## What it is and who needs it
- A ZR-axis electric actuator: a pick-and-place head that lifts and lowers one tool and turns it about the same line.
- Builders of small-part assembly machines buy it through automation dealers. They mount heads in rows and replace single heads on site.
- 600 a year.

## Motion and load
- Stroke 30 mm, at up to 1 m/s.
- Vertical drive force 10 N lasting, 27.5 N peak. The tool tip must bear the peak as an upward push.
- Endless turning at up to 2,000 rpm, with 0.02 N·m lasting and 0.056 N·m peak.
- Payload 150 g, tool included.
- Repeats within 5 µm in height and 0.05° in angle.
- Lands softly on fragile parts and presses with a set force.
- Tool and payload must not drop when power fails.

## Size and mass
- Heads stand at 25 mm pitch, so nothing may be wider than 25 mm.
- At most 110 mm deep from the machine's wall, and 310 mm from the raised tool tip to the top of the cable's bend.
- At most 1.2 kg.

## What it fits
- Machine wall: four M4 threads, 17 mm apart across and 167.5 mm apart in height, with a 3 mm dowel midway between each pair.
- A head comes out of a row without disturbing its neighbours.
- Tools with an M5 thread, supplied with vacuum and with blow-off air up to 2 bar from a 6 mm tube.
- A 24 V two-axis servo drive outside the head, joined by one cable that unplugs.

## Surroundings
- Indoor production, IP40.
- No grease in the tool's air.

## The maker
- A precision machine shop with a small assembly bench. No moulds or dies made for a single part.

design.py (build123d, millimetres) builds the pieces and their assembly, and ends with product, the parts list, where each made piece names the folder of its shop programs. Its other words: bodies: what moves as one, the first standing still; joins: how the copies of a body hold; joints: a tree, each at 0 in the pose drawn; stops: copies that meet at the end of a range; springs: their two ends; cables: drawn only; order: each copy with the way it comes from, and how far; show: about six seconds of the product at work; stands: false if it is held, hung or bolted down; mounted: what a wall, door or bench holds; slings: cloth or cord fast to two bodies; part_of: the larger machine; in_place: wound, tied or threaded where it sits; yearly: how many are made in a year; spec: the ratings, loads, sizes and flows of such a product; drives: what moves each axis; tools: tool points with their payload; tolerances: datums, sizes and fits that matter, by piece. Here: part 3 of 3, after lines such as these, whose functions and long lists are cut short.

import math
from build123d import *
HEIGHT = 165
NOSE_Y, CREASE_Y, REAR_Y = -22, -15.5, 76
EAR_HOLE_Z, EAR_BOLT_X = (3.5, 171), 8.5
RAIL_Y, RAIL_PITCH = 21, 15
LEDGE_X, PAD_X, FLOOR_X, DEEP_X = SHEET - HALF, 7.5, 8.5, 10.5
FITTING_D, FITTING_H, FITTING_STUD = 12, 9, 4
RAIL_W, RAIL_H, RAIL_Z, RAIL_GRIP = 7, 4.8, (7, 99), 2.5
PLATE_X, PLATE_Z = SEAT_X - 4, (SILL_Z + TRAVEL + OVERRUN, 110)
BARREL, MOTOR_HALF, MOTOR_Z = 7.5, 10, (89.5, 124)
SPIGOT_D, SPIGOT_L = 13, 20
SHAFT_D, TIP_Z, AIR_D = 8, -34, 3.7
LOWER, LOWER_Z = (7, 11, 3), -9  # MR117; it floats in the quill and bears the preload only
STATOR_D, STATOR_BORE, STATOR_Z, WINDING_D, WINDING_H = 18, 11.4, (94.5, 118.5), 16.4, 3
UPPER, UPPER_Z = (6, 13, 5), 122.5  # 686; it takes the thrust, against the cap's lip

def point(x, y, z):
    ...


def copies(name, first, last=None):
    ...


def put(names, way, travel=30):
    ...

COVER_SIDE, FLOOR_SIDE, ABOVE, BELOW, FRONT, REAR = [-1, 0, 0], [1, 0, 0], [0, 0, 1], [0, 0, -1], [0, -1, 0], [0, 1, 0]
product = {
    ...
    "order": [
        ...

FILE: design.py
        put("@hood", ABOVE, 20), put(copies("Hood screw", 2), ABOVE), put("Name plate-1", FRONT, 10),
    ],
    "show": [
        {"move": {"Z": -26}, "seconds": 0.7}, {"move": {"Z": -30}, "seconds": 0.6, "steady": True}, {"move": {"Z": -1}, "seconds": 0.7},
        {"move": {"R": 270}, "seconds": 1}, {"move": {"Z": -26}, "seconds": 0.7}, {"move": {"Z": -30}, "seconds": 0.6, "steady": True},
        {"move": {"Z": -1}, "seconds": 0.7}, {"move": {"R": 0, "Z": 0}, "seconds": 1},
    ],
    "tolerances": {
        "Case": {"general": "ISO 2768-mK", "datums": [[0, REAR_Y, HEIGHT / 2], [0, REAR_Y - 2, EAR_HOLE_Z[0]], [0, REAR_Y - 2, EAR_HOLE_Z[1]]],
                 "features": [*[{"at": [0, REAR_Y - 2, z], "size": "H7", "position": 0.05} for z in EAR_HOLE_Z], {"at": [FLOOR_X, RAIL_Y, sum(RAIL_Z) / 2], "place": 0.03}]},
        "Carriage": {"general": "ISO 2768-fH", "features": [{"at": [0, 0, sum(STATOR_Z) / 2], "size": "H7"}, {"at": [0, 0, PLATE_Z[0] + SPIGOT_L / 2], "size": "H7", "position": 0.03}]},
        "Quill": {"general": "ISO 2768-fH", "features": [{"at": [0, 0, LOWER_Z + 1], "size": "H7", "position": 0.03, "ra": 0.8}]},
        "Motor cap": {"general": "ISO 2768-fH", "features": [{"at": [0, 0, UPPER_Z - MOTOR_Z[1] + 2], "size": "H7", "position": 0.03, "ra": 0.8}]},
        "Seal bush": {"general": "ISO 2768-fH", "features": [{"at": [0, 0, 0], "size": "H7", "ra": 0.8}]},
        **{name: {"general": "ISO 2768-fH"} for name in ("Shaft", "Rotor spacer", "Encoder hub", "Encoder housing", "Air swivel", "Coil holder")},
    },
    "stands": False,
    "mounted": ["Case-1"],
    "part_of": "pick-and-place machine",
    "spec": {
        "grams": 1000,
        "volts": 24,
        "ip": 40,
        "flows": [{"of": "air", "bar": 2, "in": point(0, 0, HEIGHT + FITTING_H), "out": point(0, 0, TIP_Z + 1), "bore": 2.2}],
        "loads": [{"on": "Shaft-1", "newtons": 27.5, "way": [0, 0, 1], "at": point(0, 0, TIP_Z)}],
        "mates": [["Shaft-1", "M5"]],
    },
}
